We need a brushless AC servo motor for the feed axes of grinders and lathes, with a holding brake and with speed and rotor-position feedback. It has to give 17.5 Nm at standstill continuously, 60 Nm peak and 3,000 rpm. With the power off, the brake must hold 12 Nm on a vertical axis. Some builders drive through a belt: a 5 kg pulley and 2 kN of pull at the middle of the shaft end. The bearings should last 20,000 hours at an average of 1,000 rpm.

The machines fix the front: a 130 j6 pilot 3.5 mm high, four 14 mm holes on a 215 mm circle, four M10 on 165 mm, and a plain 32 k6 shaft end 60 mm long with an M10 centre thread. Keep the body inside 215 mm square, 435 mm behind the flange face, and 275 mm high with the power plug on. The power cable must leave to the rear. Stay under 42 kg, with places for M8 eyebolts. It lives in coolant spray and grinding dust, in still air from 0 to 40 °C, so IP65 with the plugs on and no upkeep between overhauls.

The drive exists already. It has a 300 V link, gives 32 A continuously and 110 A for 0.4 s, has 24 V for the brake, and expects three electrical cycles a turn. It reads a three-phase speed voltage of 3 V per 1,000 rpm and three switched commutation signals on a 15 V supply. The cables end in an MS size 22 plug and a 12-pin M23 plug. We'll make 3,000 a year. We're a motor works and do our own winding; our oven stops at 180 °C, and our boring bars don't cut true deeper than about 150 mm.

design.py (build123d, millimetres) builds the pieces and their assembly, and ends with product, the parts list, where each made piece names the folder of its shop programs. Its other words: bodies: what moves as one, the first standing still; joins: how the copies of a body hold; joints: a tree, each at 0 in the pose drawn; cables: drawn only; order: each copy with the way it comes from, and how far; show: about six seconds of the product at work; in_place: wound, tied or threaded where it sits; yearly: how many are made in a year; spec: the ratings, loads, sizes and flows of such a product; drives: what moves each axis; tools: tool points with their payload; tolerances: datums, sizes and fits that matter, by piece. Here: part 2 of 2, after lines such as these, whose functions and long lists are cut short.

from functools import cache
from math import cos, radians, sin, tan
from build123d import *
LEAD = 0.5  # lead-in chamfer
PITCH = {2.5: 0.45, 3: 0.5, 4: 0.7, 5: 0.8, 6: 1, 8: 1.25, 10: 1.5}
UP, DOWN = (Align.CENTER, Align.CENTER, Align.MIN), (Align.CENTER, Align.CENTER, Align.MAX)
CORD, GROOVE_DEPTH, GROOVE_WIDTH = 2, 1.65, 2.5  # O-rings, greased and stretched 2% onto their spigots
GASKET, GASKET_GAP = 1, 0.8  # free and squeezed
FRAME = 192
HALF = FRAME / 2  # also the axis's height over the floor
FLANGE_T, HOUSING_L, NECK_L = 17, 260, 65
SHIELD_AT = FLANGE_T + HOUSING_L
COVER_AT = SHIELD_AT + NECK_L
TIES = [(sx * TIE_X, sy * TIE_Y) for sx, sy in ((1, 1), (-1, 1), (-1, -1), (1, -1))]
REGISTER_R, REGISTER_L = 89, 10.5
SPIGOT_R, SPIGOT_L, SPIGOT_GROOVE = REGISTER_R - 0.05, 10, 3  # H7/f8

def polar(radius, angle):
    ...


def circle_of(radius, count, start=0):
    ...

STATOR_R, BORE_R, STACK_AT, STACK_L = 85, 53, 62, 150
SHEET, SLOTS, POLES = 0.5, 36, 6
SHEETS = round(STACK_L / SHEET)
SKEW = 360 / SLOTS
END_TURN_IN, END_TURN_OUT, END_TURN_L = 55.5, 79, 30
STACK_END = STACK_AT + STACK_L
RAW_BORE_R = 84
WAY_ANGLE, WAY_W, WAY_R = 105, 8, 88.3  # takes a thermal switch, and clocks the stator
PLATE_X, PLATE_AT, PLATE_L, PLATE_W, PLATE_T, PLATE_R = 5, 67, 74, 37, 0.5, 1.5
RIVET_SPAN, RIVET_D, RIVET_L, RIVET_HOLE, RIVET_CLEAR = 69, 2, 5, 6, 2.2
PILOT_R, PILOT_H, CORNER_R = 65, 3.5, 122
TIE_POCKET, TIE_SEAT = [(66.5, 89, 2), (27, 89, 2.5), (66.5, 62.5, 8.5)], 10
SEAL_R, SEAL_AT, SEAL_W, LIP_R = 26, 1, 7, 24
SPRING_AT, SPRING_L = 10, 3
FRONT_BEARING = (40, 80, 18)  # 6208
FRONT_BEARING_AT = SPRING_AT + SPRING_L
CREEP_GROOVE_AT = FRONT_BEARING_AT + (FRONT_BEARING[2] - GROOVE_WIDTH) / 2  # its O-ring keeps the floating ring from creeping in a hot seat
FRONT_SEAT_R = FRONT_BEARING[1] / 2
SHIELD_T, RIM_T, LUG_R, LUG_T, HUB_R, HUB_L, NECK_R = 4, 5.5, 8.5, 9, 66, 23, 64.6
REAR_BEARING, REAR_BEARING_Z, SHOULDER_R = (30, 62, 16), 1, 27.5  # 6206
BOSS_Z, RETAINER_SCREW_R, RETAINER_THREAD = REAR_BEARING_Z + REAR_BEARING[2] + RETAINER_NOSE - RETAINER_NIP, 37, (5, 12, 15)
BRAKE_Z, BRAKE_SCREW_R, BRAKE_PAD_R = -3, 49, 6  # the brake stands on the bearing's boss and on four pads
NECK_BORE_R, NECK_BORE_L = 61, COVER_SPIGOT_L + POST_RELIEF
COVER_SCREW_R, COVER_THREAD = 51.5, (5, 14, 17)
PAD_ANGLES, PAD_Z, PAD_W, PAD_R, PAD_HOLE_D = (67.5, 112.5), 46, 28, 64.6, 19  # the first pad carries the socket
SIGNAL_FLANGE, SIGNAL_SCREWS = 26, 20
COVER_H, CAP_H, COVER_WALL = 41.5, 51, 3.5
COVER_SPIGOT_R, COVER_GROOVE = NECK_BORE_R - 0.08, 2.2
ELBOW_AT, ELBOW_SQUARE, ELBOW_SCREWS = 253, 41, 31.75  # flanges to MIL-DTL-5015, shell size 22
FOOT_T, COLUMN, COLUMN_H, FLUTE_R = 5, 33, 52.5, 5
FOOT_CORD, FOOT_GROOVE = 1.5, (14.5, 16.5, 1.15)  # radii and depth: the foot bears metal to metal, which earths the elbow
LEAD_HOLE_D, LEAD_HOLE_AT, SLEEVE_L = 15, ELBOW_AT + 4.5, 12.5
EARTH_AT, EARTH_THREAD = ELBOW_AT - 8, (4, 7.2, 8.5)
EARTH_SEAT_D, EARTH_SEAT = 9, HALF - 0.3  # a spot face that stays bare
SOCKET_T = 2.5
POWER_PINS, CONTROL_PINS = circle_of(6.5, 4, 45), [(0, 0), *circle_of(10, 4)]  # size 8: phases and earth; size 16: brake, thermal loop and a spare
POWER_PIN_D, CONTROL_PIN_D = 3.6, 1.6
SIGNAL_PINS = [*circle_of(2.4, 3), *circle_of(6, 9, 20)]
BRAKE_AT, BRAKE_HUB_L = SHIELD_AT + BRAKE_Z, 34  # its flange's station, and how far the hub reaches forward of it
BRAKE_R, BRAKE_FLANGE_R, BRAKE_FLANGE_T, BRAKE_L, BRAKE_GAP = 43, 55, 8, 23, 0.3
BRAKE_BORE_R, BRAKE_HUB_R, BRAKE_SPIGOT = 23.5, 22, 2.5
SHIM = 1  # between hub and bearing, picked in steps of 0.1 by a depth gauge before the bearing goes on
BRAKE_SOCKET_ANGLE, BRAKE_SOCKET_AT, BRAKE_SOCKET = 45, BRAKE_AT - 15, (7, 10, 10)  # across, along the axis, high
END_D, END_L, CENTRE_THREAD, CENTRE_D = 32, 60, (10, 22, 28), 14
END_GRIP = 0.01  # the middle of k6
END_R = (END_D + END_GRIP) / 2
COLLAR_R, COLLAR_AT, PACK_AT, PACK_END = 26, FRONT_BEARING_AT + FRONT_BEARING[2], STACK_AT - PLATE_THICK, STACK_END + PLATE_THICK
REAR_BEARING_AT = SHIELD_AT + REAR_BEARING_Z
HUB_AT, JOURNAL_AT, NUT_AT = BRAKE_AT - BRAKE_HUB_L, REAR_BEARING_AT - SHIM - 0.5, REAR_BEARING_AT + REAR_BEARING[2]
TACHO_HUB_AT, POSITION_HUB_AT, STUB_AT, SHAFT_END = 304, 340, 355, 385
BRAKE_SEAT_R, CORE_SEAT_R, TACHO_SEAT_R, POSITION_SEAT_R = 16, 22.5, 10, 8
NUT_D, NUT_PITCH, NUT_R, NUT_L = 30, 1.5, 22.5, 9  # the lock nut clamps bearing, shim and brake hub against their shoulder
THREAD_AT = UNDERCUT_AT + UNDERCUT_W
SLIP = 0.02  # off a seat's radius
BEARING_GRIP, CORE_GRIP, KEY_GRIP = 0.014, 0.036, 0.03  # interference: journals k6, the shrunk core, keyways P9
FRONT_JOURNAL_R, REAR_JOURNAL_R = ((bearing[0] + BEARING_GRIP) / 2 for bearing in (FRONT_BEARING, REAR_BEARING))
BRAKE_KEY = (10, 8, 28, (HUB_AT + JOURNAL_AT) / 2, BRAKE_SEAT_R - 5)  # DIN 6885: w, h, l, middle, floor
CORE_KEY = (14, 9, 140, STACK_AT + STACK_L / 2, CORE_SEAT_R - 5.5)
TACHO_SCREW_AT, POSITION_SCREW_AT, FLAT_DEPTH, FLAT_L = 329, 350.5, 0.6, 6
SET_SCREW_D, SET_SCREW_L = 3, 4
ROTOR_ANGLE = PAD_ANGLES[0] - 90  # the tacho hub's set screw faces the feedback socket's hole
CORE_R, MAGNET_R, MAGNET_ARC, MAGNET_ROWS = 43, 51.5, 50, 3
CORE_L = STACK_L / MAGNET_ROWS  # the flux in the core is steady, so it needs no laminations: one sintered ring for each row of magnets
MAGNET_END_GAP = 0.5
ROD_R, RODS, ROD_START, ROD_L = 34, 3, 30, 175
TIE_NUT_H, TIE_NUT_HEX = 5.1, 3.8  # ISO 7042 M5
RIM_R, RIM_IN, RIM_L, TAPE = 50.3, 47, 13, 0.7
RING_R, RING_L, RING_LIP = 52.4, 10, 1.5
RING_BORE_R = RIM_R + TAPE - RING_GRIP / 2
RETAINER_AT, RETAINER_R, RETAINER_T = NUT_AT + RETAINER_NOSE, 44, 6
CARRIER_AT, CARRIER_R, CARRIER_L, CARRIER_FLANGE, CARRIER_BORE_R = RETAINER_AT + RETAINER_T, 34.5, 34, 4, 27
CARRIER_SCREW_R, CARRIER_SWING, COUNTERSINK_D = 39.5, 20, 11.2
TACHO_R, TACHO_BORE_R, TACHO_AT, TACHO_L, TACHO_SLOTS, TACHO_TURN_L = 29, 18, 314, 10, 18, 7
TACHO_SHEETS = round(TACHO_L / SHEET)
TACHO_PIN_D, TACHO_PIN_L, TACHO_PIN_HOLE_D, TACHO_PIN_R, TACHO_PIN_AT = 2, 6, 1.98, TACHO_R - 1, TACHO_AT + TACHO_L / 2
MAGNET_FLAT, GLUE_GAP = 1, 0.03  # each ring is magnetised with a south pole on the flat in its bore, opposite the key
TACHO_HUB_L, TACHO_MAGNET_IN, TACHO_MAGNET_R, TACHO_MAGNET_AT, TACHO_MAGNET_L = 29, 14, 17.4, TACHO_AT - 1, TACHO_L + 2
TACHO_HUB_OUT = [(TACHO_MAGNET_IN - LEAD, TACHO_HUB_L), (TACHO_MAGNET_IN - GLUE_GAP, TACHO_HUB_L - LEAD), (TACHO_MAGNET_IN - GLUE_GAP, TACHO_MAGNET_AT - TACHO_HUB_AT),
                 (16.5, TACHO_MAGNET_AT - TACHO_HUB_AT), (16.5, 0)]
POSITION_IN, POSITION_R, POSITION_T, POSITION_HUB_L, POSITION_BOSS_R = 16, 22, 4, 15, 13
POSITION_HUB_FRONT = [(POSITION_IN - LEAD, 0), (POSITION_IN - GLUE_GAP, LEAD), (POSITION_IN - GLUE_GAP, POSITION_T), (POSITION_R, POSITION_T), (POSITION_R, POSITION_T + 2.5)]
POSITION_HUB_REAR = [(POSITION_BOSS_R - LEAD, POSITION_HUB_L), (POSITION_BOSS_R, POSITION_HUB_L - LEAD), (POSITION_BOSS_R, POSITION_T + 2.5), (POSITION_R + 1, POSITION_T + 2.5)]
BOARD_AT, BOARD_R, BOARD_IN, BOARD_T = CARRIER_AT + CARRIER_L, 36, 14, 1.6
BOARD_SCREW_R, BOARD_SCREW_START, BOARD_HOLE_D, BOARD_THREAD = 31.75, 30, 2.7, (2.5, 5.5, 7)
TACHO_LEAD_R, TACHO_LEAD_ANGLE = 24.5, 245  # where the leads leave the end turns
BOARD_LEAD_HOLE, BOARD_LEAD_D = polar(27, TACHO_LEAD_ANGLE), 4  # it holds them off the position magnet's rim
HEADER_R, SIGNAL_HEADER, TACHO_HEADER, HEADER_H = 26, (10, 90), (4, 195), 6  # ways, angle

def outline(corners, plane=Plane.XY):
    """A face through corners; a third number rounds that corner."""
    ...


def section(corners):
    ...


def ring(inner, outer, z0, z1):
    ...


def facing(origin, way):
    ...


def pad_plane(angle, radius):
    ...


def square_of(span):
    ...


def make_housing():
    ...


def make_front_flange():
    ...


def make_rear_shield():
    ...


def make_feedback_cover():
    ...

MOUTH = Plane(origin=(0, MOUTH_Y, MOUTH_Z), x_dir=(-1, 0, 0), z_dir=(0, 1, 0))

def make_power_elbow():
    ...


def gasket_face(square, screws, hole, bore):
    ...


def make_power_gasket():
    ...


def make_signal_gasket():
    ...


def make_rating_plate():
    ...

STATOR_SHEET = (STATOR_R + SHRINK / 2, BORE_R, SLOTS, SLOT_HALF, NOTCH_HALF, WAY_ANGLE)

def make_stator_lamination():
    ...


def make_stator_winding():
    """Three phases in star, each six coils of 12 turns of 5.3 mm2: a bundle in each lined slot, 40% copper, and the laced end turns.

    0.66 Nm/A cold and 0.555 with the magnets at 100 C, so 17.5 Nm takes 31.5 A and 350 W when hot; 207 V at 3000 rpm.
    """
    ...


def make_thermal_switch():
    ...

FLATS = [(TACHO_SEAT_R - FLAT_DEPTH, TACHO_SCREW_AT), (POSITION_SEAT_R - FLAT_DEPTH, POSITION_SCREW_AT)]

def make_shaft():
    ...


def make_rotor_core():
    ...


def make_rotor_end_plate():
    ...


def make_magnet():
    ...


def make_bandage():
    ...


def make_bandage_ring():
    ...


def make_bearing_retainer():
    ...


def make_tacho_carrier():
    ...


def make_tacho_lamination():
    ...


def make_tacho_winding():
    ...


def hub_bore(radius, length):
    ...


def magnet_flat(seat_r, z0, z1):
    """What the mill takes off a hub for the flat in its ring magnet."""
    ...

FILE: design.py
def make_tacho_hub():
    with BuildPart() as hub:
        revolve(section([*TACHO_HUB_OUT, *hub_bore(TACHO_SEAT_R, TACHO_HUB_L)]), Axis.Z)
        add(magnet_flat(TACHO_MAGNET_IN, TACHO_MAGNET_AT - TACHO_HUB_AT, TACHO_HUB_L), mode=Mode.SUBTRACT)
        with Locations(facing((0, 0, TACHO_SCREW_AT - TACHO_HUB_AT), (0, 1, 0))):
            Cylinder(SET_SCREW_D / 2, POSITION_R, align=UP, mode=Mode.SUBTRACT)
    return hub.part


def make_position_hub():
    with BuildPart() as hub:
        revolve(section([*POSITION_HUB_REAR[:-1], *POSITION_HUB_FRONT[::-1], *hub_bore(POSITION_SEAT_R, POSITION_HUB_L)]), Axis.Z)
        add(magnet_flat(POSITION_IN, 0, POSITION_T), mode=Mode.SUBTRACT)
        with Locations(facing((0, 0, POSITION_SCREW_AT - POSITION_HUB_AT), (0, 1, 0))):
            Cylinder(SET_SCREW_D / 2, POSITION_R, align=UP, mode=Mode.SUBTRACT)
    return hub.part


def header_pins(ways, angle):
    """JST PH: 2 mm pitch, in a row across the radius."""
    (x, y), (u, v) = polar(HEADER_R, angle), polar(1, angle - 90)
    return [(x + u * (2 * k - ways + 1), y + v * (2 * k - ways + 1)) for k in range(ways)]


def make_sensor_board():
    with BuildPart() as board:
        with BuildSketch():
            Circle(BOARD_R)
            Circle(BOARD_IN, mode=Mode.SUBTRACT)
            with PolarLocations(BOARD_SCREW_R, 3, BOARD_SCREW_START):
                Circle(BOARD_HOLE_D / 2, mode=Mode.SUBTRACT)
            with Locations(BOARD_LEAD_HOLE):
                Circle(BOARD_LEAD_D / 2, mode=Mode.SUBTRACT)
        extrude(amount=BOARD_T)
    return board.part


# ---- Bought parts
def make_ring(bore, outside, length):
    """Washers, shims and sleeves."""
    with BuildPart() as part:
        revolve(ring(bore / 2, outside / 2, 0, length), Axis.Z)
    return part.part


def make_ring_magnet(inner, outer, length):
    with BuildPart() as magnet:
        with BuildSketch():
            Circle(outer)
            Circle(inner, mode=Mode.SUBTRACT)
            with Locations((0, MAGNET_FLAT - inner)):
                Rectangle(inner, 2 * MAGNET_FLAT, align=(Align.CENTER, Align.MAX))
        extrude(amount=length)
    return magnet.part


def make_cap_screw(d, length):
    head, key = {2.5: (4.5, 2), 3: (5.5, 2.5), 4: (7, 3), 5: (8.5, 4), 6: (10, 5), 8: (13, 6)}[d]
    with BuildPart() as screw:
        revolve(section([(0, -length), (0.4 * d, -length), (d / 2, d / 10 - length), (d / 2, 0), (head / 2, 0), (head / 2, 0.9 * d), (head / 2 - d / 10, d), (0, d)]), Axis.Z)
        with BuildSketch(Plane.XY.offset(d)):
            RegularPolygon(key / 2, 6, major_radius=False)
        extrude(amount=-0.55 * d, mode=Mode.SUBTRACT)
    return screw.part


def make_countersunk_screw(d, length):
    with BuildPart() as screw:
        revolve(section([(0, -length), (0.4 * d, -length), (d / 2, d / 10 - length), (d / 2, (d - COUNTERSINK_D) / 2), (COUNTERSINK_D / 2, 0), (0, 0)]), Axis.Z)
        with BuildSketch():
            RegularPolygon(1.5, 6, major_radius=False)
        extrude(amount=-2.2, mode=Mode.SUBTRACT)
    return screw.part


def make_set_screw(d, length):
    with BuildPart() as screw:
        revolve(section([(0, -length), (0.39 * d, -length), (d / 2, 0.12 * d - length), (d / 2, 0), (0, 0)]), Axis.Z)
        with BuildSketch():
            RegularPolygon(d / 4, 6, major_radius=False)
        extrude(amount=-1.5, mode=Mode.SUBTRACT)
    return screw.part


def make_tie_rod():
    with BuildPart() as rod:
        Cylinder(5 / 2, ROD_L, align=DOWN)
    return rod.part


def make_tie_nut():
    """All metal: it goes into the oven with the pack."""
    with BuildPart() as nut:
        with BuildSketch():
            RegularPolygon(4, 6, major_radius=False)
            Circle(5 / 2, mode=Mode.SUBTRACT)
        extrude(amount=TIE_NUT_HEX)
        revolve(section([(5 / 2, TIE_NUT_HEX), (3.75, TIE_NUT_HEX), (3.2, TIE_NUT_H), (5 / 2, TIE_NUT_H)]), Axis.Z)
    return nut.part


def make_dowel():
    with BuildPart() as dowel:
        Cylinder(TACHO_PIN_D / 2, TACHO_PIN_L, align=UP)
        chamfer(dowel.edges().filter_by(GeomType.CIRCLE), 0.2)
    return dowel.part


def make_drive_rivet():
    with BuildPart() as rivet:
        revolve(section([(0, -RIVET_L), (0.8, -RIVET_L), (RIVET_D / 2, 0.5 - RIVET_L), (RIVET_D / 2, 0), (1.8, 0), (1.8, 1.3, 1.2), (0, 1.3)]), Axis.Z)
    return rivet.part


def make_key(width, height, length, *_):
    with BuildPart() as key:
        with BuildSketch():
            SlotOverall(length, width)
        extrude(amount=height)
    return key.part


def make_lock_nut():
    """Its narrow face bears on the inner ring alone; four slots take the socket."""
    with BuildPart() as nut:
        revolve(section([(NUT_D / 2, 0), (19, 0), (NUT_R, 2), (NUT_R, NUT_L), (NUT_D / 2, NUT_L)]), Axis.Z)
        with PolarLocations(NUT_R, 4):
            Box(4, 5, 3 * NUT_L, mode=Mode.SUBTRACT)
    return nut.part


def make_o_ring(bore, cord=CORD):
    with BuildPart() as seal:
        Torus((bore + cord) / 2, cord / 2)
    return seal.part


def raceway(land, width):
    return [(land, 0.25 * width), (land - 0.2 * width, width / 2, 0.3 * width), (land, 0.75 * width)]


def make_inner_ring(bore, outside, width):
    land = bore / 2 + (outside - bore) * 0.15
    with BuildPart() as inner:
        revolve(section([(bore / 2, 0, 0.6), (land, 0), *raceway(land, width), (land, width), (bore / 2, width, 0.6)]), Axis.Z)
    return inner.part


def make_outer_ring(bore, outside, width):
    """With its balls and both seals."""
    land, rim = bore / 2 + (outside - bore) * 0.15 + 0.05, outside / 2 - (outside - bore) * 0.13
    with BuildPart() as outer:
        revolve(section([(land, 0.6), (rim, 0.6), (rim, 0), (outside / 2, 0, 0.6), (outside / 2, width, 0.6), (rim, width), (rim, width - 0.6),
                         (land, width - 0.6), *raceway(land, width)[::-1]]), Axis.Z)
    return outer.part


def make_shaft_seal():
    shaft, outside = FRONT_BEARING[0] / 2, SEAL_R + 0.15  # DIN 3760 press allowance
    with BuildPart() as seal:
        revolve(section([(outside, 0, 0.4), (outside, SEAL_W), (24.3, SEAL_W), (24.3, 2.2), (22, 2.2), (21.8, 5.8), (20.6, 5.8), (shaft - 0.15, 4.6), (20.6, 2.4),
                         (20.2, 0, 0.4), (22.2, 0), (22.8, 0.8), (23.6, 0.8), (24.2, 0)]), Axis.Z)
    return seal.part


def make_wave_spring():
    """Four waves, 5 high when free; it presses on the floating ring."""
    strip, waves = 0.8, 4
    rise = (SPRING_L + 0.2 - strip) / 2
    edges = [Edge.make_spline([Vector(*polar(r, a), rise - 0.1 + rise * cos(radians(waves * a))) for a in range(0, 360, 9)], periodic=True)
             for r in (FRONT_SEAT_R - 4.8, FRONT_SEAT_R - 0.4)]
    with BuildPart() as spring:
        add(Solid.extrude(Face.make_surface_from_curves(*edges), (0, 0, strip)))
    return spring.part


def make_brake_magnet():
    """z points forward from its flange; its spigot centres in the rear shield's bore."""
    with BuildPart() as body:
        revolve(section([(BRAKE_BORE_R, -BRAKE_SPIGOT), (SHOULDER_R - LEAD, -BRAKE_SPIGOT), (SHOULDER_R - SLIP, LEAD - BRAKE_SPIGOT), (SHOULDER_R - SLIP, 0),
                         (BRAKE_FLANGE_R, 0), (BRAKE_FLANGE_R, BRAKE_FLANGE_T), (BRAKE_R, BRAKE_FLANGE_T), (BRAKE_R, BRAKE_L), (39, BRAKE_L),
                         (39, BRAKE_L - 1.5), (30, BRAKE_L - 1.5), (30, BRAKE_L), (BRAKE_BORE_R, BRAKE_L)]), Axis.Z)
        with PolarLocations(BRAKE_SCREW_R, 4):
            Hole(6 / 2, BRAKE_L)
    return body.part


def make_brake_armature():
    """Armature, diaphragm spring and keyed hub, riveted together."""
    face, start, end = BRAKE_L + BRAKE_GAP, BRAKE_AT + SHIM - REAR_BEARING_AT, BRAKE_HUB_L
    with BuildPart() as armature:
        revolve(section([(BRAKE_SEAT_R, start), (BRAKE_HUB_R, start), (BRAKE_HUB_R, face + 5.5), (33, face + 5.5), (33, face + 5), (BRAKE_BORE_R, face + 5),
                         (BRAKE_BORE_R, face), (BRAKE_R, face), (BRAKE_R, face + 5), (38, face + 5), (38, face + 5.5), (BRAKE_R - 1, face + 5.5),
                         (BRAKE_R - 1, end - 1.5), (25, end - 1.5), (25, end), (BRAKE_SEAT_R + LEAD, end), (BRAKE_SEAT_R, end - LEAD)]), Axis.Z)
        Box(BRAKE_KEY[0] + 0.05, BRAKE_SEAT_R + 3.3, 4 * end, align=(Align.CENTER, Align.MIN, Align.CENTER), mode=Mode.SUBTRACT)
    return armature.part


def brake_plug_face(grip=0):
    """Two ways; one cut corner keys it."""
    w, l = BRAKE_SOCKET[0] / 2 - 1, BRAKE_SOCKET[1] / 2 - 1 + grip / 2
    return outline([(-l, -w), (l, -w), (l, w - 1.5), (l - 1.5, w), (-l, w)])


def make_brake_socket():
    across, along, high = BRAKE_SOCKET
    with BuildPart() as socket:
        Box(along, across, high, align=UP)
        with Locations((0, 0, high)):
            add(extrude(brake_plug_face(), 2 - high, dir=(0, 0, 1), mode=Mode.PRIVATE), mode=Mode.SUBTRACT)
    return socket.part


def make_brake_plug():
    """z = 0 is the socket's mouth."""
    across, along, high = BRAKE_SOCKET
    with BuildPart() as plug:
        Box(along, across, BRAKE_PLUG_H, align=UP)
        extrude(brake_plug_face(PLUG_GRIP), 2.2 - high, dir=(0, 0, 1))
    return plug.part


BRAKE_PLUG_H, PLUG_GRIP = 6, 0.06  # the grip of a friction lock


def insert_bead(tail_d):
    """It holds a socket's insert in the shell."""
    return ring(tail_d / 2 - 2, tail_d / 2 - 0.9, -3, -1.5)


def make_socket_shell(square, screws, hole, thread_d, neck_d, bore_d, length, thread_l, tail_d, tail_l):
    """A square-flanged receptacle; z = 0 is the face that bears on its gasket."""
    with BuildPart() as shell:
        extrude(gasket_face(square, screws, hole, tail_d - 2), SOCKET_T)
        revolve(section([(tail_d / 2 - 1.5, -tail_l), (tail_d / 2, -tail_l), (tail_d / 2, 1), (neck_d / 2, 1), (neck_d / 2, length - thread_l), (thread_d / 2, length - thread_l + 0.6),
                         (thread_d / 2, length - 0.7), (thread_d / 2 - 0.7, length), (bore_d / 2, length), (bore_d / 2, SOCKET_T + 1), (tail_d / 2 - 1.5, SOCKET_T + 1)]), Axis.Z)
        revolve(insert_bead(tail_d), Axis.Z, mode=Mode.SUBTRACT)
        # polarising key
        with Locations((0, -bore_d / 2 + 0.3, SOCKET_T + 1)):
            Box(2, 1.6, length - SOCKET_T - 2.5, align=UP)
    return shell.part


def make_socket_insert(contacts, length, tail_d, tail_l):
    """contacts: a diameter and the places of its pins; their crimp barrels stand out behind."""
    with BuildPart() as insert:
        with Locations((0, 0, -tail_l)):
            Cylinder(tail_d / 2 - 1.5, tail_l + SOCKET_T + 1, align=UP)
        revolve(insert_bead(tail_d), Axis.Z)
        for d, pins in contacts:
            tip = 0.8 * length
            with BuildPart(mode=Mode.PRIVATE) as pin:
                revolve(section([(0, -tail_l - CUP_L), (d / 2, -tail_l - CUP_L), (d / 2, tip, 0.4 * d), (0, tip)]), Axis.Z)
            with Locations(*pins):
                add(pin.part)
    return insert.part


CUP_L = 3
POWER_L, POWER_TAIL = 20.5, (31.75, 7.5)  # MIL-DTL-5015 shell size 22, 1 3/8-18 UNEF
SIGNAL_L, SIGNAL_TAIL = 18.5, (18.6, 5)  # M23 x 1


def make_earth_lug():
    with BuildPart() as lug:
        Cylinder(4, 0.8, align=UP)
        Hole(4.3 / 2, 1)
        with Locations((4.6, 0, 0.4)):
            Box(2, 4, 0.8, align=UP)
        with Locations((6.2, 0, 0.4)):
            Cylinder(2.2, 7.6, align=UP)
    return lug.part


def make_header(ways):
    with BuildPart() as header:
        Box(2 * ways + 1.9, 4.5, HEADER_H, align=UP)
        with Locations((0, 0, 1.5)):
            Box(2 * ways + 0.9, 3.5, HEADER_H, align=UP, mode=Mode.SUBTRACT)
            with Locations((0, 2, 0)):
                Box(2 * ways - 3, 1, HEADER_H, align=UP, mode=Mode.SUBTRACT)
    return header.part


def make_plug(ways):
    with BuildPart() as plug:
        Box(2 * ways + 0.9 + PLUG_GRIP, 3.5, HEADER_H - 1.5, align=UP)
        with Locations((0, 2, 0)):
            Box(2 * ways - 3.2, 0.5, HEADER_H - 1.5, align=UP)
        with Locations((0, 0, HEADER_H - 1.5)):
            Box(2 * ways + 1.8, 4.5, 2, align=UP)
    return plug.part


# ---- Places
MOTOR = Plane(origin=(0, 0, HALF), x_dir=(-1, 0, 0), z_dir=(0, 1, 0)).location
ROTOR = MOTOR * Rot(Z=ROTOR_ANGLE)
FLIP = Rot(Y=180)
SQUEEZE = Pos(Z=(GASKET_GAP - GASKET) / 2)
ELBOW = Pos(0, ELBOW_AT, FRAME)
POWER = ELBOW * MOUTH.location * Pos(Z=GASKET_GAP)
SIGNAL = MOTOR * Pos(Z=SHIELD_AT) * pad_plane(PAD_ANGLES[0], PAD_R + GASKET_GAP).location
EARTH = Pos(0, EARTH_AT, HALF + EARTH_SEAT) * Rot(Z=35)
RADIAL = Rot(X=-90)  # turns z toward the key side
SWITCH_AT = STACK_END + 10
WINDING_SWITCH = MOTOR * Pos(*polar(67, 128), STACK_END + END_TURN_L) * Rot(Z=38)
HOUSING_SWITCH = MOTOR * Plane(origin=(*polar(WAY_R, WAY_ANGLE), SWITCH_AT), x_dir=(0, 0, 1), z_dir=(*polar(-1, WAY_ANGLE), 0)).location
BRAKE_INLET = MOTOR * Plane(origin=(*polar(BRAKE_R, BRAKE_SOCKET_ANGLE), BRAKE_SOCKET_AT), x_dir=(0, 0, 1), z_dir=(*polar(1, BRAKE_SOCKET_ANGLE), 0)).location
BRAKE_PLUG = BRAKE_INLET * Pos(Z=BRAKE_SOCKET[2])


def fixed(station, x=0, y=0):
    return MOTOR * Pos(x, y, station)


def turning(station, x=0, y=0):
    return ROTOR * Pos(x, y, station)


def on_board(ways, angle):
    return fixed(BOARD_AT + BOARD_T, *polar(HEADER_R, angle)) * Rot(Z=angle - 90)


def key_place(width, height, length, middle, floor):
    return turning(middle, 0, floor) * RADIAL * Rot(Z=90)


if __name__ == "__main__":
    stator_sheet, core, tacho_sheet = make_stator_lamination(), make_rotor_core(), make_tacho_lamination()
    magnet, end_plate, bandage_ring, rod, nut = make_magnet(), make_rotor_end_plate(), make_bandage_ring(), make_tie_rod(), make_tie_nut()
    switch, o_ring, rivet = make_thermal_switch(), make_o_ring(2 * (REGISTER_R - GROOVE_DEPTH)), make_drive_rivet()
    flange_screw, shield_screw, brake_screw, cover_screw = make_cap_screw(8, 25), make_cap_screw(8, 30), make_cap_screw(6, 16), make_cap_screw(5, 60)
    carrier_screw, elbow_screw, power_screw = make_cap_screw(4, 10), make_cap_screw(3, 10), make_cap_screw(3, 8)
    signal_screw, board_screw, retainer_screw, set_screw = make_cap_screw(2.5, 8), make_cap_screw(2.5, 6), make_countersunk_screw(5, 16), make_set_screw(SET_SCREW_D, SET_SCREW_L)
    lock_washer, cover_washer, carrier_washer = make_ring(8.1, 12.7, 2), make_ring(5.1, 9, 1), make_ring(4.3, 9, 0.8)
    rod_places, cover_places, carrier_places = circle_of(ROD_R, RODS, ROD_START), circle_of(COVER_SCREW_R, 4, 45), circle_of(CARRIER_SCREW_R, 4, 45)
    assembly = Compound(children=[
        fixed(FLANGE_T) * make_housing(),  # Housing-1
        fixed(0) * make_front_flange(),  # Front flange-1
        fixed(SHIELD_AT) * make_rear_shield(),  # Rear shield-1
        fixed(COVER_AT) * make_feedback_cover(),  # Feedback cover-1
        *[fixed(TIE_SEAT, x, y) * FLIP * flange_screw for x, y in TIES],  # Flange screw
        *[fixed(SHIELD_AT + LUG_T, x, y) * lock_washer for x, y in TIES],  # Lock washer
        *[fixed(SHIELD_AT + LUG_T + 2, x, y) * shield_screw for x, y in TIES],  # Shield screw
        *[fixed(COVER_AT + COVER_H, x, y) * cover_washer for x, y in cover_places],  # Sealing washer
        *[fixed(COVER_AT + COVER_H + 1, x, y) * cover_screw for x, y in cover_places],  # Cover screw
        fixed(FLANGE_T + SPIGOT_GROOVE + GROOVE_WIDTH / 2) * o_ring,  # Shield seal-1
        fixed(SHIELD_AT - SPIGOT_GROOVE - GROOVE_WIDTH / 2) * o_ring,  # Shield seal-2
        fixed(COVER_AT - COVER_GROOVE - GROOVE_WIDTH / 2) * make_o_ring(2 * (NECK_BORE_R - GROOVE_DEPTH)),  # Cover seal-1
        fixed(CREEP_GROOVE_AT + GROOVE_WIDTH / 2) * make_o_ring(2 * (FRONT_SEAT_R + GROOVE_DEPTH - CORD)),  # Bearing O-ring-1
        Pos(-PLATE_X, PLATE_AT, FRAME) * make_rating_plate(),  # Rating plate-1
        *[Pos(-PLATE_X, PLATE_AT + side * RIVET_SPAN / 2, FRAME + PLATE_T) * rivet for side in (-1, 1)],  # Drive rivet
        *[fixed(STACK_AT + k * SHEET) * Rot(Z=SKEW * (k + 0.5) / SHEETS) * stator_sheet for k in range(SHEETS)],  # Stator lamination
        fixed(STACK_AT) * make_stator_winding(),  # Stator winding-1
        WINDING_SWITCH * switch,  # Winding switch-1
        HOUSING_SWITCH * switch,  # Housing switch-1
        turning(0) * make_shaft(),  # Shaft-1
        key_place(*CORE_KEY) * make_key(*CORE_KEY),  # Core key-1
        key_place(*BRAKE_KEY) * make_key(*BRAKE_KEY),  # Brake key-1
        *[turning(STACK_AT + row * CORE_L) * core for row in range(MAGNET_ROWS)],  # Rotor core
        turning(STACK_AT) * FLIP * end_plate,  # Rotor end plate-1
        turning(STACK_END) * end_plate,  # Rotor end plate-2
        *[turning((STACK_AT + STACK_END + ROD_L) / 2, x, y) * rod for x, y in rod_places],  # Tie rod
        *[turning(PACK_AT, x, y) * FLIP * nut for x, y in rod_places],  # Tie nut
        *[turning(PACK_END, x, y) * nut for x, y in rod_places],  # Tie nut

        *[turning(STACK_AT + row * CORE_L + MAGNET_END_GAP) * Rot(Z=ROD_START + pole * 360 / POLES) * magnet for row in range(MAGNET_ROWS) for pole in range(POLES)],  # Magnet
        turning(STACK_AT) * make_bandage(),  # Bandage-1
        turning(STACK_AT - RIM_L - RING_LIP) * bandage_ring,  # Bandage ring-1
        turning(STACK_END + RIM_L + RING_LIP) * FLIP * bandage_ring,  # Bandage ring-2
        fixed(SEAL_AT) * make_shaft_seal(),  # Shaft seal-1
        fixed(SPRING_AT) * make_wave_spring(),  # Wave spring-1
        fixed(FRONT_BEARING_AT) * make_outer_ring(*FRONT_BEARING),  # Front bearing outer-1
        turning(FRONT_BEARING_AT) * make_inner_ring(*FRONT_BEARING),  # Front bearing inner-1
        fixed(BRAKE_AT) * FLIP * make_brake_magnet(),  # Brake magnet-1
        turning(BRAKE_AT) * FLIP * make_brake_armature(),  # Brake armature-1
        BRAKE_INLET * make_brake_socket(),  # Brake socket-1
        BRAKE_PLUG * make_brake_plug(),  # Brake plug-1
        turning(REAR_BEARING_AT - SHIM) * make_ring(REAR_BEARING[0] + 0.1, 42, SHIM),  # Brake shim-1
        *[fixed(SHIELD_AT + SHIELD_T, x, y) * brake_screw for x, y in circle_of(BRAKE_SCREW_R, 4)],  # Brake screw
        fixed(REAR_BEARING_AT) * make_outer_ring(*REAR_BEARING),  # Rear bearing outer-1
        turning(REAR_BEARING_AT) * make_inner_ring(*REAR_BEARING),  # Rear bearing inner-1
        turning(NUT_AT) * make_lock_nut(),  # Lock nut-1
        fixed(RETAINER_AT) * make_bearing_retainer(),  # Bearing retainer-1
        *[fixed(CARRIER_AT - 0.1, x, y) * retainer_screw for x, y in circle_of(RETAINER_SCREW_R, 4)],  # Retainer screw
        turning(TACHO_HUB_AT) * make_tacho_hub(),  # Tacho hub-1
        turning(TACHO_MAGNET_AT) * make_ring_magnet(TACHO_MAGNET_IN, TACHO_MAGNET_R, TACHO_MAGNET_L),  # Tacho magnet-1
        turning(POSITION_HUB_AT) * make_position_hub(),  # Position hub-1
        turning(POSITION_HUB_AT) * make_ring_magnet(POSITION_IN, POSITION_R, POSITION_T),  # Position magnet-1
        *[turning(station, 0, height + SET_SCREW_L) * RADIAL * set_screw for height, station in FLATS],  # Set screw
        fixed(CARRIER_AT) * make_tacho_carrier(),  # Tacho carrier-1
        *[fixed(CARRIER_AT + CARRIER_FLANGE, x, y) * carrier_washer for x, y in carrier_places],  # Carrier washer
        *[fixed(CARRIER_AT + CARRIER_FLANGE + 0.8, x, y) * carrier_screw for x, y in carrier_places],  # Carrier screw
        fixed(TACHO_PIN_AT, 0, TACHO_PIN_R) * RADIAL * make_dowel(),  # Tacho pin-1
        *[fixed(TACHO_AT + k * SHEET) * tacho_sheet for k in range(TACHO_SHEETS)],  # Tacho lamination
        fixed(TACHO_AT) * make_tacho_winding(),  # Tacho winding-1
        fixed(BOARD_AT) * make_sensor_board(),  # Sensor board-1
        *[fixed(BOARD_AT + BOARD_T, x, y) * board_screw for x, y in circle_of(BOARD_SCREW_R, 3, BOARD_SCREW_START)],  # Board screw
        on_board(*SIGNAL_HEADER) * make_header(SIGNAL_HEADER[0]),  # Signal header-1
        on_board(*TACHO_HEADER) * make_header(TACHO_HEADER[0]),  # Tacho header-1
        on_board(*SIGNAL_HEADER) * Pos(Z=1.5) * make_plug(SIGNAL_HEADER[0]),  # Signal plug-1
        on_board(*TACHO_HEADER) * Pos(Z=1.5) * make_plug(TACHO_HEADER[0]),  # Tacho plug-1
        SIGNAL * Pos(Z=-GASKET_GAP) * SQUEEZE * make_signal_gasket(),  # Signal gasket-1
        SIGNAL * make_socket_shell(SIGNAL_FLANGE, SIGNAL_SCREWS, 2.7, 23, 21.5, 19.5, SIGNAL_L, 8, *SIGNAL_TAIL),  # Feedback socket-1
        SIGNAL * make_socket_insert([(1, SIGNAL_PINS)], SIGNAL_L, *SIGNAL_TAIL),  # Feedback insert-1
        *[SIGNAL * Pos(x, y, SOCKET_T) * signal_screw for x, y in square_of(SIGNAL_SCREWS)],  # Feedback socket screw
        EARTH * make_earth_lug(),  # Earth lug-1
        EARTH * Pos(Z=0.8) * make_ring(4.1, 7, 1.2),  # Earth washer-1
        EARTH * Pos(Z=2) * make_cap_screw(4, 8),  # Earth screw-1
        Pos(0, LEAD_HOLE_AT, HALF + RAW_BORE_R) * make_ring(LEAD_HOLE_D - 2, LEAD_HOLE_D + 0.2, SLEEVE_L),  # Lead sleeve-1
        ELBOW * Pos(Z=FOOT_GROOVE[2] / 2) * make_o_ring(2 * FOOT_GROOVE[0], FOOT_CORD),  # Elbow seal-1
        POWER * Pos(Z=-GASKET_GAP) * SQUEEZE * make_power_gasket(),  # Power gasket-1
        ELBOW * make_power_elbow(),  # Power elbow-1
        *[ELBOW * Pos(x, y, FOOT_T + 0.13) * elbow_screw for x, y in square_of(ELBOW_SCREWS)],  # Elbow screw
        POWER * make_socket_shell(ELBOW_SQUARE, ELBOW_SCREWS, 3.2, 34.9, 33.4, 31.5, POWER_L, 15, *POWER_TAIL),  # Power socket-1
        POWER * make_socket_insert([(POWER_PIN_D, POWER_PINS), (CONTROL_PIN_D, CONTROL_PINS)], POWER_L, *POWER_TAIL),  # Power insert-1
        *[POWER * Pos(x, y, SOCKET_T) * power_screw for x, y in square_of(ELBOW_SCREWS)],  # Power socket screw
    ])


# ---- The product
def copies(name, count, first=1):
    return [f"{name}-{k}" for k in range(first, first + count)]


def put(names, way, travel):
    return {"put": [names] if isinstance(names, str) else names, "from": way, "travel": travel}


def spot(place, x=0, y=0, z=0):
    return [round(v, 2) for v in (place * Pos(x, y, z)).position]


def way_of(place, x=0, y=0, z=1):
    return [round(v, 3) for v in (place * Pos(x, y, z)).position - place.position]


def inside(radius, angle, station, out=0, around=0, rearward=0):
    """A cable's point in the motor, and its direction there."""
    place = MOTOR * Rot(Z=angle) * Pos(radius, 0, station)
    return ["frame", spot(place), way_of(place, out, around, rearward)]


def along(x, y, station, way=1):
    """A cable's point where it runs along the axis."""
    return ["frame", spot(fixed(station, x, y)), [0, way, 0]]


def riser(x, station, height=FRAME - 2, way=1):
    """A cable's point in the hole under the elbow."""
    return ["frame", [x, station, height], [0, 0, way]]


def service_loop(radius, low):
    """A brake lead's slack, stowed upright in the elbow beside the phase leads."""
    outer, inner, middle, top = -9, -7.4, ELBOW_AT - 0.5, FRAME + 38
    return [riser(outer, middle + radius, FRAME + 20), riser(outer, middle + radius, top), ["frame", [(outer + inner) / 2, middle, top + radius], FRONT],
            riser(inner, middle - radius, top, -1), riser(inner, middle - radius, low + radius, -1), ["frame", [inner, middle, low], REAR]]


def cup(socket, pin, tail, way=1):
    return ["frame", spot(socket, *pin, -tail[1] - CUP_L), way_of(socket, z=way)]


def wire(d, colour, *through):
    return {"d": d, "finish": f"{colour} plastic", "through": list(through)}


def made(name, material, finish, **more):
    return {name: {"folder": name.lower().replace(" ", "_"), "material": material, "finish": finish, **more}}


def bought(name, what, material, finish, **more):
    return {name: {"bought": what, "material": material, "finish": finish, **more}}


def screws(name, what):
    return {name: {"bought": what, "finish": "blackened steel"}}


def limits(radius, z, lower, upper, grip=0):
    """A round face's limits on the diameter; grip is how far it is drawn over its nominal size."""
    return {"at": [radius, 0, z], "size": [round(lower - grip, 3), round(upper - grip, 3)]}


FRONT, REAR, ABOVE, BELOW = [0, -1, 0], [0, 1, 0], [0, 0, 1], [0, 0, -1]
KEY_SIDE, PAD_SIDE = way_of(ROTOR, 0, 1, 0), way_of(SIGNAL)
BLACK = "#17171a paint"
STATOR, CORE, TACHO = copies("Stator lamination", SHEETS), copies("Rotor core", MAGNET_ROWS), copies("Tacho lamination", TACHO_SHEETS)
MAGNETS = copies("Magnet", MAGNET_ROWS * POLES)
TURNS_END, SLEEVE_FOOT = STACK_END + END_TURN_L, HALF + RAW_BORE_R
PLUG_TOP = BOARD_AT + BOARD_T + HEADER_H + 2
TACHO_TAILS, TACHO_LEADS = ([(u + x, v + y) for x, y in circle_of(0.9, 4)] for u, v in (polar(TACHO_LEAD_R, TACHO_LEAD_ANGLE), BOARD_LEAD_HOLE))
BRAKE = "permanent-magnet holding brake 14 Nm, 24 V 0.75 A, with a keyed 2-way socket"
POWER_SOCKET = "motor receptacle in a MIL-DTL-5015 size 22 shell, removable crimp pins: 4 of size 8, 500 V 46 A, 150 A for 1 s, the earth pin bonded to the shell, and 5 of size 16"
SIGNAL_SOCKET = "flange receptacle M23, 12 pins, 60 V 7 A"

product = {
    "name": "AC servo motor with holding brake and tachogenerator, 17.5 Nm, 3000 rpm",
    "yearly": 3000,
    "pieces": {
        **made("Housing", "aluminium 6063-T6", BLACK),
        **made("Front flange", "aluminium A380", "aluminium"),
        **made("Rear shield", "aluminium A380", BLACK),
        **made("Feedback cover", "aluminium A380", BLACK),
        **made("Power elbow", "aluminium A380", BLACK),
        **made("Shaft", "steel C45", "steel", threads=[{"male": True, "d": NUT_D, "pitch": NUT_PITCH, "from": [0, 0, TACHO_HUB_AT], "to": [0, 0, THREAD_AT]}]),
        **made("Stator lamination", "electrical steel M400-50A", "steel"),  # coated with insulating bonding varnish
        **made("Tacho lamination", "electrical steel M400-50A", "steel"),  # coated likewise
        **made("Rotor core", "sintered steel", "steel"),
        **made("Rotor end plate", "aluminium 6061-T6", "aluminium"),
        **made("Bandage ring", "aluminium 6061-T6", "aluminium"),
        **made("Bearing retainer", "free-cutting steel 11SMnPb30", "zinc steel"),
        **made("Tacho carrier", "aluminium 6061-T6", "aluminium"),
        **made("Tacho hub", "free-cutting steel 11SMnPb30", "zinc steel"),
        **made("Position hub", "free-cutting steel 11SMnPb30", "zinc steel"),
        **made("Sensor board", "FR4", "green plastic"),
        **made("Power gasket", "rubber NBR", "black rubber"),
        **made("Signal gasket", "rubber NBR", "black rubber"),
        **made("Rating plate", "aluminium 5052-H32", "#4b4d45 paint"),
        # The maker winds both windings and the bandage itself; only wire and tape are bought
        **bought("Stator winding", "enamelled copper wire, class F, with aramid slot liners and lacing: 3 phases 300 V 32 A", "copper", "copper", grams=5900),
        **bought("Tacho winding", "enamelled copper wire 0.15: 3 phases, 3 V per 1000 rpm", "copper", "copper", grams=70),
        **bought("Winding switch", "bimetal thermal switch 140 C, normally closed, 24 V 1 A", "PBT-GF30", "white plastic", grams=1),
        **bought("Housing switch", "bimetal thermal switch 110 C, normally closed, 24 V 1 A", "PBT-GF30", "white plastic", grams=1),
        # 110 A sets 315 kA/m against the magnets' trailing edges; this grade's knee lies at 350 kA/m at 0 C
        **bought("Magnet", "high-coercivity ferrite arc magnet, Br 0.43 T, HcJ 400 kA/m, R51.5 x R43 x 49, 50 degrees", "ferrite", "#3a3a3d plastic", grams=85),
        **bought("Bandage", "resin-impregnated glass banding tape", "glass fibre", "#d9c98a plastic", grams=72),
        **bought("Tacho magnet", "six-pole ferrite ring magnet 34.8 x 28 x 12, poled to a flat in its bore", "ferrite", "#3a3a3d plastic", grams=20),
        **bought("Position magnet", "six-pole ferrite ring magnet 44 x 32 x 4, poled to a flat in its bore", "ferrite", "#3a3a3d plastic", grams=14),
        # Both bearings are C3: the tight journals and the warm shaft take up a normal clearance
        **bought("Front bearing outer", "ball bearing 6208-2RS C3, 40 x 80 x 18", "steel", "steel", grams=260),
        **bought("Front bearing inner", "ball bearing 6208-2RS C3, 40 x 80 x 18", "steel", "steel", grams=110),
        **bought("Rear bearing outer", "ball bearing 6206-2RS C3, 30 x 62 x 16", "steel", "steel", grams=140),
        **bought("Rear bearing inner", "ball bearing 6206-2RS C3, 30 x 62 x 16", "steel", "steel", grams=60),
        **bought("Brake magnet", BRAKE, "steel", "zinc steel", grams=880, threads=[
            {"male": False, "d": 6, "pitch": PITCH[6], "from": [x, y, 0], "to": [x, y, BRAKE_FLANGE_T]} for x, y in circle_of(BRAKE_SCREW_R, 4)]),
        **bought("Brake armature", BRAKE, "steel", "steel", grams=440),
        **bought("Brake socket", BRAKE, "PA6-GF30", "black plastic", grams=1),
        **bought("Brake plug", "keyed crimp plug, 2 ways at 3 pitch, 5 A, 125 C", "PA6-GF30", "black plastic", grams=1),
        **bought("Brake shim", "shim ring DIN 988 30 x 42 x 1", "steel", "steel"),
        **bought("Lock nut", "self-locking bearing nut KMK 6, M30 x 1.5", "steel", "steel", threads=[
            {"male": False, "d": NUT_D, "pitch": NUT_PITCH, "from": [0, 0, 0], "to": [0, 0, NUT_L]}]),
        **bought("Wave spring", "wave spring washer for an 80 bearing, 5 free, 260 N at 3", "spring steel", "blackened steel", flexible=True),
        **bought("Shaft seal", "radial shaft seal DIN 3760 A 40 x 52 x 7 FKM", "rubber FKM", "black rubber", grams=12),
        **bought("Core key", "parallel key DIN 6885 A 14 x 9 x 140", "steel", "steel"),
        **bought("Brake key", "parallel key DIN 6885 A 10 x 8 x 28", "steel", "steel"),
        **bought("Lock washer", "lock washer DIN 7980 8", "spring steel", "blackened steel"),
        **bought("Sealing washer", "sealing washer DIN 7603 5 x 9 x 1", "aluminium", BLACK),
        **bought("Drive rivet", "grooved drive pin with round head ISO 8746 2 x 5", "steel", "zinc steel"),
        **bought("Lead sleeve", "silicone insulating sleeve 13 x 1.1 wall, 12.5 long", "silicone", "#b5472e rubber"),
        **bought("Earth washer", "lock washer DIN 7980 4", "spring steel", "zinc steel"),
        **bought("Earth lug", "angled ring terminal M4 for 4 mm2", "copper", "zinc steel"),
        **bought("Power socket", POWER_SOCKET, "aluminium", "#cfc8b0 nickel", grams=35),
        **bought("Power insert", POWER_SOCKET, "PBT-GF30", "#7d7550 plastic", grams=25),
        **bought("Feedback socket", SIGNAL_SOCKET, "brass", "#cfc8b0 nickel", grams=25),
        **bought("Feedback insert", SIGNAL_SOCKET, "PBT-GF30", "#8a8a30 plastic", grams=6),
        **bought("Signal header", "header JST B10B-PH-K, 10 ways", "PA6", "white plastic"),
        **bought("Tacho header", "header JST B4B-PH-K, 4 ways", "PA6", "white plastic"),
        **bought("Signal plug", "plug JST PHR-10", "PA6", "white plastic"),
        **bought("Tacho plug", "plug JST PHR-4", "PA6", "white plastic"),
        "Shield seal": {"bought": "ORING 172x2"},
        "Cover seal": {"bought": "ORING 116x2"},
        "Bearing O-ring": {"bought": "ORING 80x2"},
        "Elbow seal": {"bought": "ORING 29x1.5"},
        "Tacho pin": {"bought": "ISO2338 2x6"},
        "Tie rod": {"bought": "ROD M5x175"},
        **bought("Tie nut", "all-metal lock nut ISO 7042 M5, class 8", "steel", "zinc steel", threads=[
            {"male": False, "d": 5, "pitch": PITCH[5], "from": [0, 0, 0], "to": [0, 0, TIE_NUT_H]}]),
        "Carrier washer": {"bought": "ISO7089 M4"},
        "Earth screw": {"bought": "ISO4762 M4x8"},
        **screws("Flange screw", "ISO4762 M8x25"),
        **screws("Shield screw", "ISO4762 M8x30"),
        **screws("Cover screw", "ISO4762 M5x60"),
        **screws("Brake screw", "ISO4762 M6x16"),
        **screws("Retainer screw", "ISO10642 M5x16"),
        **screws("Carrier screw", "ISO4762 M4x10"),
        **screws("Set screw", "ISO4026 M3x4"),
        **screws("Board screw", "ISO4762 M2.5x6"),
        **screws("Feedback socket screw", "ISO4762 M2.5x8"),
        **screws("Elbow screw", "ISO4762 M3x10"),
        **screws("Power socket screw", "ISO4762 M3x8"),
    },
    "bodies": {
        "frame": ["Housing-1"],
        "rotor": ["Shaft-1", "Core key-1", "Brake key-1", *CORE, *copies("Rotor end plate", 2), *copies("Tie rod", RODS), *copies("Tie nut", 2 * RODS), *MAGNETS,
                  "Bandage-1", *copies("Bandage ring", 2), "Front bearing inner-1", "Brake armature-1", "Brake shim-1", "Rear bearing inner-1",
                  "Lock nut-1", "Tacho hub-1", "Tacho magnet-1", "Position hub-1", "Position magnet-1", *copies("Set screw", 2)],
    },
    # Screws with no lock washer are set with thread-locking compound, which has no join here
    "joins": [
        *[[a, b, "glue"] for stack in (STATOR, TACHO) for a, b in zip(stack, stack[1:])],
        *[[sheet, "Housing-1", "press"] for sheet in STATOR],  # shrunk into the heated housing
        *[[name, "Shaft-1", "press"] for name in CORE],  # the heated pack is shrunk on
        ["Lead sleeve-1", "Housing-1", "press"], ["Tacho pin-1", "Tacho carrier-1", "press"],
        *[[sheet, "Tacho carrier-1", "glue"] for sheet in TACHO],
        # Resin bonds each winding in all its slots; only a few sheets are named
        *[["Stator winding-1", sheet, "glue"] for sheet in (STATOR[0], STATOR[-1])],
        *[["Tacho winding-1", sheet, "glue"] for sheet in (TACHO[0], TACHO[-1])],
        ["Winding switch-1", "Stator winding-1", "glue"], ["Housing switch-1", "Housing-1", "glue"],
        *[[name, CORE[k // POLES], "glue"] for k, name in enumerate(MAGNETS)],
        *[["Bandage-1", name, "glue"] for name in MAGNETS],
        *[[name, "Bandage-1", "press"] for name in copies("Bandage ring", 2)],  # shrunk on
        *[[name, "Shaft-1", "press"] for name in ("Core key-1", "Brake key-1", "Front bearing inner-1", "Rear bearing inner-1")],
        ["Shaft seal-1", "Front flange-1", "press"],
        ["Tacho magnet-1", "Tacho hub-1", "glue"], ["Position magnet-1", "Position hub-1", "glue"],
        *[[name, "Housing-1", "press"] for name in copies("Drive rivet", 2)],  # their grooves' raised edges grip
        *[[f"{name} header-1", "Sensor board-1", "solder"] for name in ("Signal", "Tacho")],
        *[[f"{name} plug-1", f"{name} header-1", "press"] for name in ("Signal", "Tacho")], ["Brake plug-1", "Brake socket-1", "press"],  # friction locks
    ],
    "joints": [{"name": "shaft", "type": "hinge", "on": "frame", "moves": "rotor", "at": [0, FRONT_BEARING_AT + FRONT_BEARING[2] / 2, HALF], "axis": FRONT}],
    "drives": [{"joint": "shaft", "by": ["Stator winding-1", "Magnet-1"], "rated": 17.5, "peak": 60, "speed": 3000 * 6, "brake": True}],  # the brake holds 14 N m
    "tools": [{"on": "Shaft-1", "at": [0, -END_L, HALF], "payload_kg": 5}],  # a pulley or pinion
    # Rails, all from the drive's cabinet, where the stop button cuts the first two, so that the brake closes:
    #   motor: 300 V link, 32 A at standstill, 110 A peak for 0.4 s: power socket's size 8 pins -> three 4 mm2 PTFE leads -> winding, in star
    #   brake: 24 V 0.75 A from the drive's brake relay: power socket -> two 0.75 mm2 leads -> plug -> coil; the leads are drawn taut
    #     past the armature and laced to the phase leads above the sleeve, and the loop that lets the rear shield out lies in the elbow
    #   thermal loop: 24 V 10 mA to the drive's input: power socket -> winding switch -> housing switch -> power socket
    #   earth: power socket's size 8 pin and shell -> 4 mm2 lead -> lug on a bare seat of the housing -> the elbow's bare foot
    #   feedback: 15 V 52 mA, three Hall signals, three tacho phases, star and screen: feedback socket -> ten-core lead -> plug -> board
    #   tachogenerator: three phases and star -> four leads through the board's hole -> plug
    "cables": [
        *[wire(3.6, colour, ["frame", [x, TURNS_END - 0.2, HALF + 68], REAR], riser(x, station, SLEEVE_FOOT), riser(x, station, FRAME + 16), cup(POWER, POWER_PINS[pin], POWER_TAIL))
          for colour, x, station, pin in (("black", -3.9, 255.5, 0), ("brown", 0, 253, 1), ("grey", 3.9, 255.5, 2))],
        wire(3.6, "green", ["frame", spot(EARTH, 6.2, 0, 8), ABOVE], cup(POWER, POWER_PINS[3], POWER_TAIL)),
        *[wire(1.6, colour, ["frame", spot(BRAKE_PLUG, 1.5 * side, 0, BRAKE_PLUG_H), way_of(BRAKE_PLUG)],
               inside(68, 53, BRAKE_SOCKET_AT + 1.5 * side, out=0.2, around=1), inside(74, 79, station, out=0.4, around=1),
               riser(x, station, SLEEVE_FOOT), riser(x, station, FRAME + 2), *service_loop(*loop), cup(POWER, CONTROL_PINS[pin], POWER_TAIL))
          for colour, side, x, station, loop, pin in (("red", -1, -3.6, 260, (5.75, FRAME + 30), 1), ("blue", 1, -1.8, 262, (7.5, FRAME + 24), 4))],
        wire(1.4, "white", ["frame", spot(WINDING_SWITCH, 7, 0, 1.5), way_of(WINDING_SWITCH, 1, 0, 0)], inside(72, 102, 258, around=-1, rearward=0.6),
             riser(1.8, 262.5, SLEEVE_FOOT), riser(1.8, 262.5, FRAME + 14), cup(POWER, CONTROL_PINS[0], POWER_TAIL)),
        wire(1.4, "white", ["frame", spot(WINDING_SWITCH, -7, 0, 1.5), way_of(WINDING_SWITCH, -1, 0, 0)], inside(76, 143, TURNS_END + 3, out=1),
             inside(81.5, 140, TURNS_END - 5, rearward=-1), inside(81.2, 128, SWITCH_AT + 3, around=-1), inside(81, WAY_ANGLE + 6, SWITCH_AT, around=-1),
             ["frame", spot(HOUSING_SWITCH, 0, 0, 3), way_of(HOUSING_SWITCH, z=-1)]),
        wire(1.4, "white", ["frame", spot(HOUSING_SWITCH, 7, 0, 1.5), REAR], inside(84, WAY_ANGLE, TURNS_END + 6, out=-0.4, rearward=1), inside(78, 98, 260, around=-1),
             riser(3.6, 260, SLEEVE_FOOT), riser(3.6, 260, FRAME + 14), cup(POWER, CONTROL_PINS[3], POWER_TAIL)),
        # Its ten cores fan out to their pins at both ends
        wire(4, "grey", cup(SIGNAL, (0, 0), SIGNAL_TAIL, -1), inside(43, PAD_ANGLES[0], BOARD_AT + 2, rearward=1), inside(44, 45 + 18, PLUG_TOP + 8, rearward=1),
             inside(HEADER_R, SIGNAL_HEADER[1], PLUG_TOP + 6, rearward=-1), inside(HEADER_R, SIGNAL_HEADER[1], PLUG_TOP, rearward=-1)),
        *[wire(1, colour, along(*tail, TACHO_AT + TACHO_L + TACHO_TURN_L - 1), along(*lead, BOARD_AT + BOARD_T / 2), along(*lead, PLUG_TOP + 3),
               along(*pin, PLUG_TOP + 3, -1), along(*pin, PLUG_TOP, -1))
          for colour, tail, lead, pin in zip(("white", "black", "brown", "grey"), TACHO_TAILS, TACHO_LEADS, header_pins(*TACHO_HEADER))],
    ],
    "order": [
        {"put": ["Housing-1"]},
        {"group": "stator", "steps": [
            {"put": STATOR[:1]}, *[put(sheet, REAR, 2 * SHEET) for sheet in STATOR[1:]],
            {"put": ["Stator winding-1"], "in_place": "wound"}, put("Winding switch-1", REAR, 10)]},
        put("@stator", FRONT, 240),
        put("Housing switch-1", REAR, 70),
        put("Lead sleeve-1", ABOVE, 20),
        {"group": "pack", "steps": [
            {"put": ["Rotor end plate-1"]}, *[put(name, REAR, 10) for name in CORE], put("Rotor end plate-2", REAR, 20),
            put(copies("Tie rod", RODS), REAR, 190), put(copies("Tie nut", RODS), FRONT, 20), put(copies("Tie nut", RODS, RODS + 1), REAR, 20)]},
        {"group": "shield", "steps": [
            {"put": ["Rear shield-1"]}, put("Shield seal-2", FRONT, 20), put(["Brake magnet-1", "Brake armature-1", "Brake socket-1"], FRONT, 20), put(copies("Brake screw", 4), REAR, 85)]},
        {"group": "rotor", "steps": [
            {"put": ["Shaft-1"]}, put("Core key-1", KEY_SIDE, 20), put("@pack", REAR, 345),
            *[put(name, way_of(ROTOR, *polar(1, ROD_START + k * 360 / POLES), 0), 20) for k, name in enumerate(MAGNETS)],
            {"put": ["Bandage-1"], "in_place": "wound"}, put("Bandage ring-1", FRONT, 125), put("Bandage ring-2", REAR, 175),
            put(["Front bearing outer-1", "Front bearing inner-1"], FRONT, 100), put("Brake key-1", KEY_SIDE, 20), put("@shield", REAR, 150),
            put("Brake shim-1", REAR, 115), put(["Rear bearing outer-1", "Rear bearing inner-1"], REAR, 115), put("Lock nut-1", REAR, 100),
            put("Bearing retainer-1", REAR, 100), put(copies("Retainer screw", 4), REAR, 70), put("Brake plug-1", way_of(BRAKE_PLUG), 15)]},
        put("@rotor", REAR, 345),
        put(copies("Lock washer", 4), REAR, 20),
        put(copies("Shield screw", 4), REAR, 40),
        {"group": "flange", "steps": [{"put": ["Front flange-1"]}, put("Shield seal-1", REAR, 20), put("Wave spring-1", REAR, 30), put("Bearing O-ring-1", REAR, 20)]},
        put("@flange", FRONT, 100),
        put(copies("Flange screw", 4), FRONT, 40),
        put("Shaft seal-1", FRONT, 75),
        {"group": "tacho rotor", "steps": [{"put": ["Tacho hub-1"]}, put("Tacho magnet-1", REAR, 30)]},
        put("@tacho rotor", REAR, 95),
        put("Set screw-1", KEY_SIDE, 70),
        {"group": "tacho stack", "steps": [{"put": TACHO[:1]}, *[put(sheet, REAR, 2 * SHEET) for sheet in TACHO[1:]], {"put": ["Tacho winding-1"], "in_place": "wound"}]},
        {"group": "tacho stator", "steps": [{"put": ["Tacho carrier-1"]}, put("Tacho pin-1", ABOVE, 10), put("@tacho stack", REAR, 35)]},
        put("@tacho stator", REAR, 90),
        put(copies("Carrier washer", 4), REAR, 50),
        put(copies("Carrier screw", 4), REAR, 60),
        {"group": "board", "steps": [{"put": ["Sensor board-1"]}, put(["Signal header-1", "Tacho header-1"], REAR, 10)]},
        put("@board", REAR, 60),
        put(copies("Board screw", 3), REAR, 20),
        {"group": "position rotor", "steps": [{"put": ["Position hub-1"]}, put("Position magnet-1", FRONT, 10)]},
        put("@position rotor", REAR, 55),
        put("Set screw-2", KEY_SIDE, 20),
        put("Signal gasket-1", PAD_SIDE, 20),
        put(["Feedback socket-1", "Feedback insert-1"], PAD_SIDE, 30),
        put(copies("Feedback socket screw", 4), PAD_SIDE, 30),
        put(["Signal plug-1", "Tacho plug-1"], REAR, 20),
        put("Earth lug-1", ABOVE, 20),
        put("Earth washer-1", ABOVE, 20),
        put("Earth screw-1", ABOVE, 20),
        {"group": "elbow", "steps": [{"put": ["Power elbow-1"]}, put("Elbow seal-1", BELOW, 10)]},
        put("@elbow", ABOVE, 30),
        put(copies("Elbow screw", 2, 3), ABOVE, 60),
        *[{"put": [name], "path": [[0, 0, 10.5], [side * 30, 0, 0]]} for name, side in zip(copies("Elbow screw", 2), (1, -1))],  # under the neck, with an angled key
        put("Power gasket-1", REAR, 20),
        put(["Power socket-1", "Power insert-1"], REAR, 30),
        put(copies("Power socket screw", 4), REAR, 30),
        {"group": "cover", "steps": [{"put": ["Feedback cover-1"]}, put("Cover seal-1", FRONT, 20)]},
        put("@cover", REAR, 60),
        put(copies("Sealing washer", 4), REAR, 20),
        put(copies("Cover screw", 4), REAR, 75),
        put("Rating plate-1", ABOVE, 20),
        put(copies("Drive rivet", 2), ABOVE, 20),
    ],
    "show": [{"move": {"shaft": 720}, "seconds": 2}, {"move": {"shaft": 630}, "seconds": 1}, {"move": {"shaft": 1080}, "seconds": 1}, {"move": {"shaft": 0}, "seconds": 2}],
    "tolerances": {
        # The stack and the bandage's rings are held by their shrink fits alone
        "Stator lamination": {"features": [limits(STATOR_SHEET[0], SHEET / 2, -0.02, 0.1)]},
        "Bandage ring": {"features": [limits(RING_BORE_R, RING_L / 2, -0.055, 0)]},
        "Front flange": {"features": [limits(PILOT_R, -PILOT_H / 2, -0.011, 0.014)]},  # j6
        "Shaft": {"features": [  # k6
            limits(END_R, -END_L / 2, 0.002, 0.018, END_GRIP),
            limits(FRONT_JOURNAL_R, FRONT_BEARING_AT + FRONT_BEARING[2] / 2, 0.002, 0.018, BEARING_GRIP),
            limits(REAR_JOURNAL_R, REAR_BEARING_AT + REAR_BEARING[2] / 2, 0.002, 0.015, BEARING_GRIP)]},
    },
    "spec": {
        "size": [FRAME, 453, 247], "grams": 38000,
        "volts": 300, "ip": 65,
        "mates": [["Front flange-1", "PCD 215"], ["Front flange-1", "PCD 165"]],
        "loads": [{"on": "Shaft-1", "newtons": 2000, "way": [0, 0, -1], "at": [0, -END_L / 2, HALF]}, {"joint": "shaft", "newton_metres": 60}],
    },
}
